We keep getting asked for a braided stainless flex pipe to connect in-row coolers in data centres to the chilled-water main. The rigid pipes never line up, and the cooler's vibration shouldn't get into them. Please design one. Plan on 5,000 a year. We're a hose assembly shop: we machine and weld stainless in batches, but we have nothing that can corrugate tube or braid wire.

The cooler has a female 1 in NPT port and the main ends in a male 1 in NPT stub, both to ASME B1.20.1. Neither can turn, and the hose must not be left twisted. Laid straight it should be 800 to 1,050 mm over the ends, and it has to bend to a 300 mm radius again and again. It gets threaded through a 65 mm hole in the floor panel. It then hangs from the two threads, so keep it under 1.6 kg. It carries water or water with glycol at 6 to 13 °C, 76 l/min, and may lose 0.27 bar at most. The loop runs at 16 bar with surges on top, and nothing may burst below four times the 16. The outside will be wet with condensation.

Coolers get swapped. With the line drained, a fitter with ordinary wrenches must be able to open the connection and remake it without any new parts. There's no room to shift the cooler or the main, so the end should swing aside after being drawn back no more than 5 mm.

---

**What the pressure does**

The loop runs at 16 bar with surges, so I rate the pipe at 20.7 bar (300 psi) and want the hose to hold 83 bar, four times that. Pressure does two things to a corrugated tube: it tries to burst it, and it tries to pull it out straight like a bellows. The second needs its own load path from one fitting to the other.

**The hose**

We can't corrugate or braid, so the hose is bought by the metre with its braid on. I choose parallel rings over a helical corrugation, because a helix tries to turn under pressure and this hose must not be twisted.

The flow settles the size. Taking a friction factor of 0.1 for corrugated tube, a 20 mm core carries 76 l/min at 4.0 m/s and loses about 0.33 bar over 816 mm, which is too much. A 25 mm core would pass, but I want a rigid tube end inside the core at each weld, and that would squeeze the bore to about 21.5 mm and the water to 3.5 m/s. So I go to DN32: bore 33 mm, 43.4 mm over the crests, pitch 6 mm. The water slows to 1.5 m/s there and the core loses about 0.03 bar.

The wall is 0.2 mm. One corrugation has about 13.4 mm of developed length, so the hoop stress is 2.07 × 38.2 × 6 / (2 × 0.2 × 13.4) = 88 MPa at the rating and about 350 MPa at 83 bar, before any help from the braid. The core is 316L.

The end thrust acts on the mean diameter of 38.2 mm: 2.07 MPa × 1,146 mm² = 2.4 kN, or 9.5 kN at 83 bar. One braid of 304 wire has 48 bands. With eleven 0.3 mm wires a band at 45 degrees, each wire sees 9,500 / (528 × 0.707 × 0.071) = 360 MPa at 83 bar. I count on about 450 MPa next to a weld, which gives 12 kN. A second braid would add margin, but also about 0.34 kg, and would take the pipe to 1.7 kg. One braid it is.

The hose is cut at 816 mm, 136 whole corrugations. With the fittings that makes 914 mm, or 3 ft. At a 300 mm radius the crests on the inside of the bend close by 6 × 21.7 / 300 = 0.43 mm, out of a gap of 2.8 mm.

**Ending a braid and a 0.2 mm tube in one place**

A crimped shell alone would have to grip the wires by friction and seal on a wall that folds when squeezed. Welding does both jobs, but it softens the thin corrugations beside it, and those would then crack in bending. So each end is held from both sides. Outside, a 304 collar 18 mm long is swaged over the braid and presses it onto three crests. Inside, the fitting's tube end, 32.5 mm in diameter, reaches 19 mm into the core. That is past the third valley at 18 mm but 0.4 mm short of the collar's end, so the moving corrugations don't rub on it.

The core is cut in a valley, which leaves a 1.4 mm lip in front of its last wall. A first bead, 5 mm wide, fuses the collar's end, every wire and the outer part of that wall, in full view of the welder. A second bead fills the groove between the first and the fitting's neck and runs 3 mm up the neck. At 83 bar the neck side sees 9,500 / (π × 33.4 × 3) = 30 MPa of shear. The fittings are stainless too: brass can't be welded on this way, and plain steel would rust in the condensation.

**Connecting without turning anything**

One end can be screwed in while the other hangs free. That end is a plain male nipple with a hexagon, turned from 36 mm hexagon bar in 304. The other end then has to close with both pipes fixed. A pair of loose flanges would do it, but at over 100 mm across they don't go through a 65 mm hole. I use a three-piece union: a tailpiece on the hose, a thread piece that stays on the stub, and a nut that draws them together.

A flat union needs a gasket at each remake, and the brief allows no new parts. So the tailpiece has a ball nose of 25 mm radius that seats in a 90 degree cone, metal to metal, on a circle of 35.4 mm. A ball also seats when the two axes are slightly tilted. The nose enters the cone by only 2.4 mm, so the end swings aside after that much draw-back.

Pressure parts the seat with 2.07 × 982 mm² = 2.0 kN. The nut thread is M45 × 2. At 80 N m with anti-seize (friction 0.15) the nut pulls 80,000 / (0.3 + 3.8 + 2.9) = 11 kN. More than four full threads are engaged, and the thread piece's face still stands 1.36 mm off the shoulder, so it is the seat that stops the travel.

Undone, the nut slides 13.5 mm back along the neck. It had covered the thread piece by 11.6 mm, so it ends 1.9 mm clear. It stays captive between weld and shoulder.

All three union pieces are 316. The tailpiece is round all over, so it is turned from hollow bar. Nut and thread piece have eight flats and a large hole; at 5,000 a year I have them investment cast with the flats finished, and machine the threads, bores and seat. Eight flats let a wrench take a new grip every 45 degrees under the floor.

**Bore of the fittings**

The male pipe thread limits it. At 25.4 mm about 1.8 mm of wall is left under the thread near the tip. The water runs at 2.5 m/s there, and the bores flare to 29 mm toward the core.

**Order of assembly**

Cut the hose in a valley. Push on both collars flush with the core's last walls, draw the braid tight, swage, and trim the wires. Lay both first beads. Push in the nipple and weld it. Put the nut on the tailpiece from the tube end, because afterwards it can't pass the weld; then weld the tailpiece in with the nut held forward. All welds are TIG with a gas purge. Clean and passivate, put anti-seize on the nut's thread and lip and on the seat, and screw in the thread piece. Test with gas under water, then with water at 31 bar.

**Check against the brief**

- Length 800 to 1,050 mm: met, 914 mm.
- Ends: met, 1-11.5 NPT male and female.
- No pipe turned: met. No twist: the male end must go in first. The tailpiece has no flats, and the nut's lip drags it round with 11 kN × 2.9 mm = 32 N m. The seat's friction can hold 0.15 × 11 kN × 17.7 mm / sin 45° = 41 N m. That margin is thin, so it is to be tested. With friction of 0.2 under the lip and 0.15 at the seat the hose would twist, so the neck needs two wrench flats to hold it by; they aren't in the model yet.
- 65 mm hole: met; the nut's corners are the widest point at 56.3 mm.
- Mass under 1.6 kg: met, about 1.36 kg.
- 0.27 bar at 76 l/min: about 0.03 bar in the core and no more than that again in the fittings. Met by estimate, to be tested.
- 16 bar, and no burst below 64: the hose is ordered to burst over 83 bar, and the seat's 11 kN exceeds the 6.3 kN that parts it at 64 bar. The beads also bend, by my estimate to 150 MPa at 83 bar. To be confirmed by a burst test. The rating leaves 4.7 bar for surges; the buyer must say how high they go.
- Repeated bending to 300 mm: the geometry allows it; life to be tested.
- Misaligned pipes and vibration: the hose bends in any plane; how much vibration it passes on is to be tested.
- Water or glycol inside, condensation outside: met, all the metal is 304 or 316.
- Remade with wrenches and no new parts: the parts allow it with adjustable wrenches, one of which opens to 52 mm, but with fresh anti-seize, and fresh thread sealant if the nipple is unscrewed too. Such wrenches don't show the 80 N m, so a tightening angle has to be worked out, and the seat tested over repeated remakes.
- Draw-back of 5 mm: met, 2.4 mm.

Weak spots that stay open:

- 2.5 m/s is well above the 1.5 m/s often asked of rack loops. That speed would need a 32.8 mm bore, wider than the tip of the pipe thread itself. I have to ask whether this loop sets such a limit.
- Without anti-seize the same torque gives 6 kN or less, under the 6.3 kN that parts the seat at 64 bar, and stainless threads gall. The nut must carry a marking that calls for it.
- The braid's margin at 83 bar is about a quarter, and it depends on every wire being caught in the first bead. An inspection for missed wires must be laid down.
- Nothing stops a fitter from bending the hose too tightly. It needs a bend limiter at each collar that still passes the 65 mm hole.
- A pipe at the loose limit of its thread stops only about 0.4 mm short of the ball nose.

design.py (build123d, millimetres) builds the pieces and their assembly, and ends with product, the parts list, where each made piece names the folder of its shop programs. Its other words: bodies: what moves as one, the first standing still; joins: how the copies of a body hold; joints: a tree, each at 0 in the pose drawn; after: joints that move first; flexible: thin and springy; stops: copies that meet at the end of a range; order: each copy with the way it comes from, and how far; show: about six seconds of the product at work; stands: false if it is held, hung or bolted down; set: formed after fitting; comes_out: pulls right out; flexes: a piece that bends as the hinge; part_of: the larger machine; in_place: wound, tied or threaded where it sits; yearly: how many are made in a year; spec: the ratings, loads, sizes and flows of such a product; tools: tool points with their payload.

FILE: design.py
"""Braided stainless flex pipe for chilled water, 914 long: 1 in NPT male to 1 in NPT female union."""
from math import cos, radians, sin, sqrt, tan

from build123d import *

BORE = 25.4
EDGE = 0.5
CAST_R = 0.7  # inside corners of the castings
CROWN = 30  # degrees from the end face, on the corners of wrench flats
WELD_BORE = 29  # the bores flare out toward the core
FLARE_L = 6

# Pipe threads: 1-11.5 NPT, ASME B1.20.1
PIPE_D = 33.4
NPT_PITCH = 25.4 / 11.5
NPT_DEPTH = 0.8 * NPT_PITCH
NPT_FEMALE_DEPTH = 1.72  # its crests are truncated by 0.12; the standard allows 0.07 to 0.13
NPT_TAPER = 1 / 16
NPT_TIP_D = 32.6
NPT_HAND_TIGHT = 10.2
NPT_MOUTH_D = NPT_TIP_D + NPT_HAND_TIGHT * NPT_TAPER
NPT_SINK_D = PIPE_D + 2 * EDGE
NPT_CONE_L = (PIPE_D - NPT_TIP_D) / NPT_TAPER  # beyond it the crests are flat

# Hose: corrugated and braided at the mill, and cut from the drum
HOSE_L = 816  # whole corrugations; 914 (3 ft) with the fittings
BRAID_D = 45
BRAID_T = 0.75
WEAVE_COLUMNS = 24  # 48 bands of wires, over two and under two, drawn as a herringbone relief
WEAVE_PITCH = 6
WEAVE_DEPTH = 0.5
CORE_D = 43.4
CORE_BORE = 33
CORE_WALL = 0.2  # 0.42 kg a metre
CORE_PITCH = 6
ROOT_D = CORE_BORE + 2 * CORE_WALL
CUT_LIP = CORE_PITCH / 4 - CORE_WALL / 2  # a cut in a valley leaves this lip before the last corrugation's wall

# Hose ends: an open ring is swaged on, and ring and braid end flush with the core's last wall
COLLAR_L = 18
COLLAR_T = 1.5
CRIMP_D = BRAID_D - 0.4  # the ring's bore: it presses the braid onto three crests
CAP_W = 5  # the cap weld's width, from the ring's outside inward
WELD_TOE = 3  # where the attachment weld ends on the neck, from the core's cut
PILOT_D = CORE_BORE - 0.5  # each fitting's tube end centres it, and backs the corrugations that welding softens
PILOT_L = 19  # past the third valley, and still within the collar

# Nipple
NIPPLE_AF = 36
NIPPLE_FACE_D = 35
NIPPLE_NECK = 14
NIPPLE_HEX = 10
NIPPLE_SHANK = 24
NIPPLE_L = NIPPLE_NECK + NIPPLE_HEX + NIPPLE_SHANK

# Union: a ball nose in a 90 degree cone, drawn together by an M45 x 2 nut
NECK_L = 21
SHOULDER_D = 42
SHOULDER_L = 4
BALL_R = 25
BALL_Z = 10  # its centre, from the core's cut
NOSE_D = 33  # the nose is cut back to here, clear of the deepest pipe
SEAT_D = 38
SEAT_L = 3  # the pipe thread runs out into the cone here
SEAT_Z = BALL_Z + BALL_R * sqrt(2) - SEAT_D / 2  # the thread piece's face, with the ball seated
UNION_D = 45
UNION_PITCH = 2
UNION_LEAD = 1.3
UNION_PLAY = 0.2  # on the thread's pitch diameter, half off each piece (6H/6g)
FLATS = 8
NUT_AF = 52
NUT_FACE_D = 50
NUT_L = 22
NUT_BACK = 13.5  # how far the loose nut slides before it meets the neck's weld
LIP_D = PIPE_D + 0.6
LIP_L = 5
LIP_SINK = 1  # goes over the toe of that weld
RELIEF_D = UNION_D + 0.3
RELIEF_L = 4
PIECE_AF = 39
PIECE_FACE_D = 38
PIECE_L = 24
PIECE_THREAD_L = 12

LEAD = 48
BEND_R = 1800
BEND_L = BEND_R * radians(13)
HEIGHT = NUT_AF / 2


def station(s):
    """The plane across the hose, s along it from the nipple."""
    on_arc = min(max(s - LEAD, 0), BEND_L)
    angle = (on_arc - BEND_L) / BEND_R
    way = Vector(cos(angle), sin(angle), 0)
    at = Vector(BEND_R * sin(angle), BEND_R * (1 - cos(angle)), HEIGHT) + way * (s - LEAD - on_arc)
    return Plane(at, x_dir=(0, 0, -1), z_dir=way)


def ring(s, d, ahead=0):
    return Wire.make_circle(d / 2, station(s).offset(ahead))


def row(s, d, zigzag=0):
    """A line round the braid; with a zigzag it follows the edges of the bands."""
    spoke = Vector(d / 2, 0)
    return Wire.make_polygon([station(s + zigzag * (-1) ** k).from_local_coords(spoke.rotate(Axis.Z, k * 360 / WEAVE_COLUMNS))
                              for k in range(WEAVE_COLUMNS)])


def sleeve(outside, inside):
    """A thin wall between two lofts."""
    skins = [face for sections in (outside, inside) for face in Shell.make_loft(sections, ruled=True).faces()]
    return Solid(Shell([*skins, *(Face(outside[i], [inside[i]]) for i in (0, -1))]))


def core():
    """The wetted tube: ring corrugations, cut in a valley at each end"""
    def skin(root_d, crest_d, crest_r):
        root_r = CORE_PITCH / 2 - crest_r
        crest_cut, root_cut = crest_r * 2 / 3, root_r * 2 / 3
        fall = [(crest_r - crest_cut, crest_d), (crest_r, crest_d - 2 * crest_cut), (crest_r, root_d + 2 * root_cut), (crest_r + root_cut, root_d)]
        wave = [(-z, d) for z, d in reversed(fall)] + fall  # a U in straight lines, with as much metal as the round one
        return [ring(0, root_d), *(ring((i + 0.5) * CORE_PITCH, d, z) for i in range(HOSE_L // CORE_PITCH) for z, d in wave), ring(HOSE_L, root_d)]

    return sleeve(skin(ROOT_D, CORE_D, CORE_PITCH / 4 + CORE_WALL / 2), skin(CORE_BORE, CORE_D - 2 * CORE_WALL, CORE_PITCH / 4 - CORE_WALL / 2))


def braid():
    """The wire sleeve that bears the end load; it runs straight through each collar to the cap weld"""
    def with_ends(section, d, between):
        ends = (CUT_LIP, CUT_LIP + COLLAR_L)
        return [*(section(s, d) for s in ends), *between, *(section(HOSE_L - s, d) for s in reversed(ends))]

    free = CUT_LIP + COLLAR_L + WEAVE_PITCH / 2 + EDGE
    count = 2 * round((HOSE_L - 2 * free) / WEAVE_PITCH)
    weave = [row(free + i * (HOSE_L - 2 * free) / count, BRAID_D - 2 * WEAVE_DEPTH * (1 - i % 2), WEAVE_PITCH / 2) for i in range(count + 1)]
    lining = [ring(LEAD + i * BEND_L / 20, BRAID_D - 2 * BRAID_T) for i in range(21)]
    return sleeve(with_ends(row, CRIMP_D, weave), with_ends(ring, CORE_D, lining))


def make_hose():
    return Part([core(), braid()])


def make_collar(inside_d=CRIMP_D, length=COLLAR_L):
    """An open ring of tube, swaged onto the braid; its chamfer leads it over the wires and spares them as the hose bends."""
    with BuildPart() as collar:
        with BuildSketch():
            Circle(inside_d / 2 + COLLAR_T)
            Circle(inside_d / 2, mode=Mode.SUBTRACT)
        extrude(amount=-length)
        chamfer(collar.edges().group_by(Axis.Z)[0].sort_by(SortBy.RADIUS)[0], EDGE)
    return collar.part


CAP_R = CRIMP_D / 2 + COLLAR_T - CAP_W / 2  # the bead's middle


def make_cap_weld():
    """The first bead, laid in full view: it fuses the collar's end, every wire of the braid and the core's last wall into one ring."""
    with BuildPart() as bead:
        with BuildSketch(Plane.XZ):
            with BuildLine():
                arc = CenterArc((CAP_R, -CUT_LIP), CAP_W / 2, 0, 180)
                Line(arc @ 1, arc @ 0)
            make_face()
        revolve(axis=Axis.Z)
    return bead.part


def make_attachment_weld():
    """The second bead, in two passes: it fills the groove between cap weld and neck, down to the core's lip, which the pilot backs."""
    with BuildPart() as bead:
        with BuildSketch(Plane.XZ):
            Polygon((PIPE_D / 2, WELD_TOE), (ROOT_D / 2, -CUT_LIP / 3), (ROOT_D / 2 + CUT_LIP * 2 / 3, -CUT_LIP),
                    (CAP_R, -CUT_LIP), (CAP_R, CAP_W / 2 - CUT_LIP), align=None)
        revolve(axis=Axis.Z)
        add(make_cap_weld(), mode=Mode.SUBTRACT)
    return bead.part


def turned(profile):
    """A body of revolution about z through (diameter, z) points."""
    with BuildPart(mode=Mode.PRIVATE) as body:
        with BuildSketch(Plane.XZ):
            Polygon((0, profile[0][1]), *((d / 2, z) for d, z in profile), (0, profile[-1][1]), align=None)
        revolve(axis=Axis.Z)
    return body.part


def crown(face_d, d):
    """How far the crown has fallen from the face at diameter d."""
    return (d - face_d) / 2 * tan(radians(CROWN))


def flats(across, count, face_d, z0, z1):
    """Wrench flats from z0 to z1, crowned at both ends."""
    wide = across / cos(radians(180 / count)) + 1
    with BuildPart(mode=Mode.PRIVATE) as body:
        with BuildSketch(Plane.XY.offset(z0)):
            RegularPolygon(across / 2, count, major_radius=False)
        extrude(amount=z1 - z0)
        add(turned([(face_d, z0), (wide, z0 + crown(face_d, wide)), (wide, z1 - crown(face_d, wide)), (face_d, z1)]), mode=Mode.INTERSECT)
    return body.part


WELD_END = [(PILOT_D - 2 * EDGE, -PILOT_L), (PILOT_D, EDGE - PILOT_L), (PILOT_D, 0), (PIPE_D, 0)]  # the step butts on the core's cut
FLARE = [(WELD_BORE, -PILOT_L), (BORE, FLARE_L - PILOT_L)]
NPT_MALE = [(PIPE_D, NIPPLE_L - NPT_CONE_L), (NPT_TIP_D + NPT_DEPTH * NPT_TAPER, NIPPLE_L - NPT_DEPTH), (NPT_TIP_D - 2 * NPT_DEPTH, NIPPLE_L)]


def make_nipple():
    """Tube end, weld neck, hexagon and 1 in NPT male thread."""
    with BuildPart() as nipple:
        add(turned([*WELD_END, *NPT_MALE]))
        add(flats(NIPPLE_AF, 6, NIPPLE_FACE_D, NIPPLE_NECK, NIPPLE_NECK + NIPPLE_HEX))
        add(turned([*FLARE, (BORE, NIPPLE_L - EDGE), (BORE + 2 * EDGE, NIPPLE_L)]), mode=Mode.SUBTRACT)
    return nipple.part


SHOULDER_Z = NECK_L + SHOULDER_L
BALL_FOOT_D = 2 * sqrt(BALL_R**2 - (SHOULDER_Z - BALL_Z) ** 2)
TAIL_L = BALL_Z + sqrt(BALL_R**2 - (NOSE_D / 2) ** 2)
TAIL_NECK = [*WELD_END, (PIPE_D, NECK_L), (SHOULDER_D, NECK_L)]


def make_tailpiece():
    """Tube end, weld neck, the shoulder that the nut pulls on, and the ball that seals."""
    with BuildPart() as tailpiece:
        add(turned([*TAIL_NECK, (SHOULDER_D, SHOULDER_Z - EDGE), (SHOULDER_D - 2 * EDGE, SHOULDER_Z)]))
        with BuildSketch(Plane.XZ):  # the ball nose
            with BuildLine():
                Polyline((NOSE_D / 2, TAIL_L), (0, TAIL_L), (0, SHOULDER_Z), (BALL_FOOT_D / 2, SHOULDER_Z))
                RadiusArc((NOSE_D / 2, TAIL_L), (BALL_FOOT_D / 2, SHOULDER_Z), BALL_R)
            make_face()
        revolve(axis=Axis.Z)
        add(turned([*FLARE, (BORE, TAIL_L - EDGE), (BORE + 2 * EDGE, TAIL_L)]), mode=Mode.SUBTRACT)
    return tailpiece.part


NUT_LIP = [(LIP_D + 2 * LIP_SINK, 0), (LIP_D, LIP_SINK), (LIP_D, LIP_L - EDGE), (LIP_D + 2 * EDGE, LIP_L)]


def make_nut():
    """Its lip keeps it captive between weld and shoulder."""
    with BuildPart() as nut:
        add(flats(NUT_AF, FLATS, NUT_FACE_D, 0, NUT_L))
        add(turned([*NUT_LIP, (RELIEF_D, LIP_L), (RELIEF_D, LIP_L + RELIEF_L), (UNION_D, LIP_L + RELIEF_L),
                    (UNION_D, NUT_L - EDGE), (UNION_D + 2 * EDGE, NUT_L)]), mode=Mode.SUBTRACT)
    return nut.part


UNION_MALE = [(UNION_D - 2 * UNION_LEAD, 0), (UNION_D, UNION_LEAD)]
NPT_SMALL_D = NPT_MOUTH_D - (PIECE_L - SEAT_L) * NPT_TAPER


def make_thread_piece():
    """The half of the union that stays on the pipe."""
    with BuildPart() as piece:
        add(turned([*UNION_MALE, (UNION_D, PIECE_THREAD_L - EDGE), (UNION_D - 2 * EDGE, PIECE_THREAD_L)]))
        add(flats(PIECE_AF, FLATS, PIECE_FACE_D, PIECE_THREAD_L / 2, PIECE_L))
        fillet(piece.edges().filter_by(GeomType.LINE).filter_by_position(Axis.Z, PIECE_THREAD_L, PIECE_THREAD_L), CAST_R)
        # Seat and 1 in NPT female thread. It is cut 1:16 from NPT_MOUTH_D, and drawn plain at its least major diameter
        add(turned([(SEAT_D, 0), (NPT_SMALL_D, (SEAT_D - NPT_SMALL_D) / 2), (NPT_SMALL_D, PIECE_L - (NPT_SINK_D - NPT_SMALL_D) / 2),
                    (NPT_SINK_D, PIECE_L)]), mode=Mode.SUBTRACT)
    return piece.part


MALE = station(0).location * Rot(180, 0, 0)  # at both ends z points out of the hose
UNION = station(HOSE_L).location

if __name__ == "__main__":
    collar, cap_weld, attachment_weld = make_collar(), make_cap_weld(), make_attachment_weld()
    assembly = Compound(children=[
        Location() * make_hose(),  # Hose-1
        *[end * Pos(0, 0, -CUT_LIP) * collar for end in (MALE, UNION)],  # Collar
        *[end * cap_weld for end in (MALE, UNION)],  # Cap weld
        *[end * attachment_weld for end in (MALE, UNION)],  # Attachment weld
        MALE * Rot(0, 0, 30) * make_nipple(),  # Nipple-1
        UNION * make_tailpiece(),  # Tailpiece-1
        UNION * Pos(0, 0, NECK_L - LIP_L) * Rot(0, 0, 180 / FLATS) * make_nut(),  # Union nut-1
        UNION * Pos(0, 0, SEAT_Z) * Rot(0, 0, 180 / FLATS) * make_thread_piece(),  # Thread piece-1
    ])

STEEL = "stainless steel"
FILLER = {"bought": "TIG filler rod ER316L 1.6", "material": "stainless steel 316", "finish": STEEL}
X, OUT_MALE = (1, 0, 0), -station(0).z_dir
UNDO = 360 * NUT_L / UNION_PITCH  # the thread piece is clear of the nut
BAR, LPM = 20.7, 76
product = {
    "name": "Braided stainless flex pipe",
    "yearly": 5000,
    "pieces": {
        # One bought unit of two walls, which bend together; the braid's 304 is counted with the core's 316L
        "Hose": {"bought": "corrugated 316L stainless hose DN32 with one 304 wire braid, by the metre, bursts over 83 bar",
                 "material": "stainless steel 316", "finish": STEEL, "flexible": True},
        "Collar": {"folder": "collar", "material": "stainless steel 304", "finish": STEEL, "set": True},
        "Cap weld": FILLER,  # the rod is bought; the beads are drawn as they are laid
        "Attachment weld": FILLER,
        "Nipple": {"folder": "nipple", "material": "stainless steel 304", "finish": STEEL},
        "Tailpiece": {"folder": "tailpiece", "material": "stainless steel 316", "finish": STEEL},
        "Union nut": {"folder": "union_nut", "material": "stainless steel 316", "finish": STEEL,
                      "threads": [{"male": False, "d": UNION_D, "pitch": UNION_PITCH, "from": [0, 0, LIP_L + RELIEF_L], "to": [0, 0, NUT_L]}]},
        "Thread piece": {"folder": "thread_piece", "material": "stainless steel 316", "finish": STEEL,
                         "threads": [{"male": True, "d": UNION_D, "pitch": UNION_PITCH, "from": [0, 0, 0], "to": [0, 0, PIECE_THREAD_L]}]},
    },
    "bodies": {"union end": ["Tailpiece-1", "Collar-2", "Cap weld-2", "Attachment weld-2", "Hose-1"],
               "male end": ["Nipple-1", "Collar-1", "Cap weld-1", "Attachment weld-1"],
               "nut": ["Union nut-1"], "pipe end": ["Thread piece-1"]},
    # TIG with a gas purge. The end load runs from the braid through both beads to the neck
    "joins": [join for n, fitting in ((1, "Nipple-1"), (2, "Tailpiece-1")) for join in (
        [f"Collar-{n}", "Hose-1", "crimp"], [f"Cap weld-{n}", "Hose-1", "weld"], [f"Cap weld-{n}", f"Collar-{n}", "weld"],
        [f"Attachment weld-{n}", f"Cap weld-{n}", "weld"], [f"Attachment weld-{n}", fitting, "weld"], [fitting, "Hose-1", "weld"])],
    "joints": [
        # The hose bends all along its length and in any plane, to a full U of radius 250
        {"name": "bend", "type": "hinge", "on": "union end", "moves": "male end", "at": station(HOSE_L / 2).origin, "axis": [0, 0, 1],
         "range": [-150, 150], "flexes": "Hose-1"},
        {"name": "nut", "type": "turn-slide", "on": "union end", "moves": "nut", "at": UNION.position, "axis": X,
         "range": [-NUT_BACK, 0], "after": {"union": UNDO}},
        {"name": "union", "type": "screw", "on": "nut", "moves": "pipe end", "at": UNION.position, "axis": X,
         "pitch": UNION_PITCH, "range": [0, UNDO], "comes_out": True},
    ],
    "stops": [{"joint": "union", "at": 0, "between": ["Thread piece-1", "Tailpiece-1"]},
              {"joint": "nut.slide", "at": 0, "between": ["Union nut-1", "Tailpiece-1"]},
              {"joint": "nut.slide", "at": -NUT_BACK, "between": ["Union nut-1", "Attachment weld-2"]}],
    "order": [
        {"put": ["Hose-1"]},
        {"put": ["Collar-1"], "from": OUT_MALE, "travel": 30},
        {"put": ["Collar-2"], "from": X, "travel": 30},  # the braid is drawn tight, both are swaged, and the wires are trimmed flush
        {"put": ["Cap weld-1"], "from": OUT_MALE, "travel": 30},
        {"put": ["Cap weld-2"], "from": X, "travel": 30},
        {"put": ["Nipple-1"], "from": OUT_MALE, "travel": 30},
        {"put": ["Attachment weld-1"], "in_place": "poured"},  # laid molten, and freezes in its groove
        {"group": "tail", "steps": [{"put": ["Tailpiece-1"]}, {"put": ["Union nut-1"], "from": [-1, 0, 0], "travel": 60}]},
        {"put": ["@tail"], "from": X, "travel": 30},
        {"put": ["Attachment weld-2"], "in_place": "poured"},
        {"put": ["Thread piece-1"], "from": X, "travel": 30},  # with anti-seize on the nut's thread and lip, and on the seat
    ],
    "show": [
        {"move": {"nut.turn": -UNDO, "nut.slide": -NUT_BACK, "union": UNDO}, "seconds": 1.8},  # the nut runs back; neither pipe turns
        {"move": {"nut.turn": 0, "nut.slide": 0, "union": 0}, "seconds": 1.8},
        {"move": {"bend": -35}, "seconds": 0.8},
        {"move": {"bend": 35}, "seconds": 1.2},
        {"move": {"bend": 0}, "seconds": 0.8},
    ],
    "stands": False,  # in use it hangs between two pipes, by its threads
    "part_of": "chilled-water piping of an in-row cooler",
    "spec": {
        "size": [914, None, None],  # laid straight
        "grams": 1360,
        "mates": [["Nipple-1", "1 NPT"], ["Thread piece-1", "1 NPT"]],
        # The line is shut off and drained first, and once the union is open the nipple is unscrewed by its hexagon
        "swap": {"pull": [-1, 0, 0], "grip": "Union nut-1", "release": "union", "tools": True, "undo": ["Union nut-1"]},
        "loop": {"of": "water", "lpm": LPM, "bar": BAR, "inlet": 7, "drop_bar": 0.27},
        "flows": [{"of": "water", "bar": BAR, "lpm": LPM, "bore": 24.9,
                   "in": station(-NIPPLE_L / 2).origin, "out": station(HOSE_L + SEAT_Z + PIECE_L / 2).origin}],
        "loads": [*({"in": name, "bar": BAR} for name in ("Nipple-1", "Hose-1", "Tailpiece-1", "Thread piece-1")),
                  {"joint": "union", "newton_metres": 80}],  # with anti-seize it seats the ball with 11 kN; three times BAR lifts it with 6
    },
}
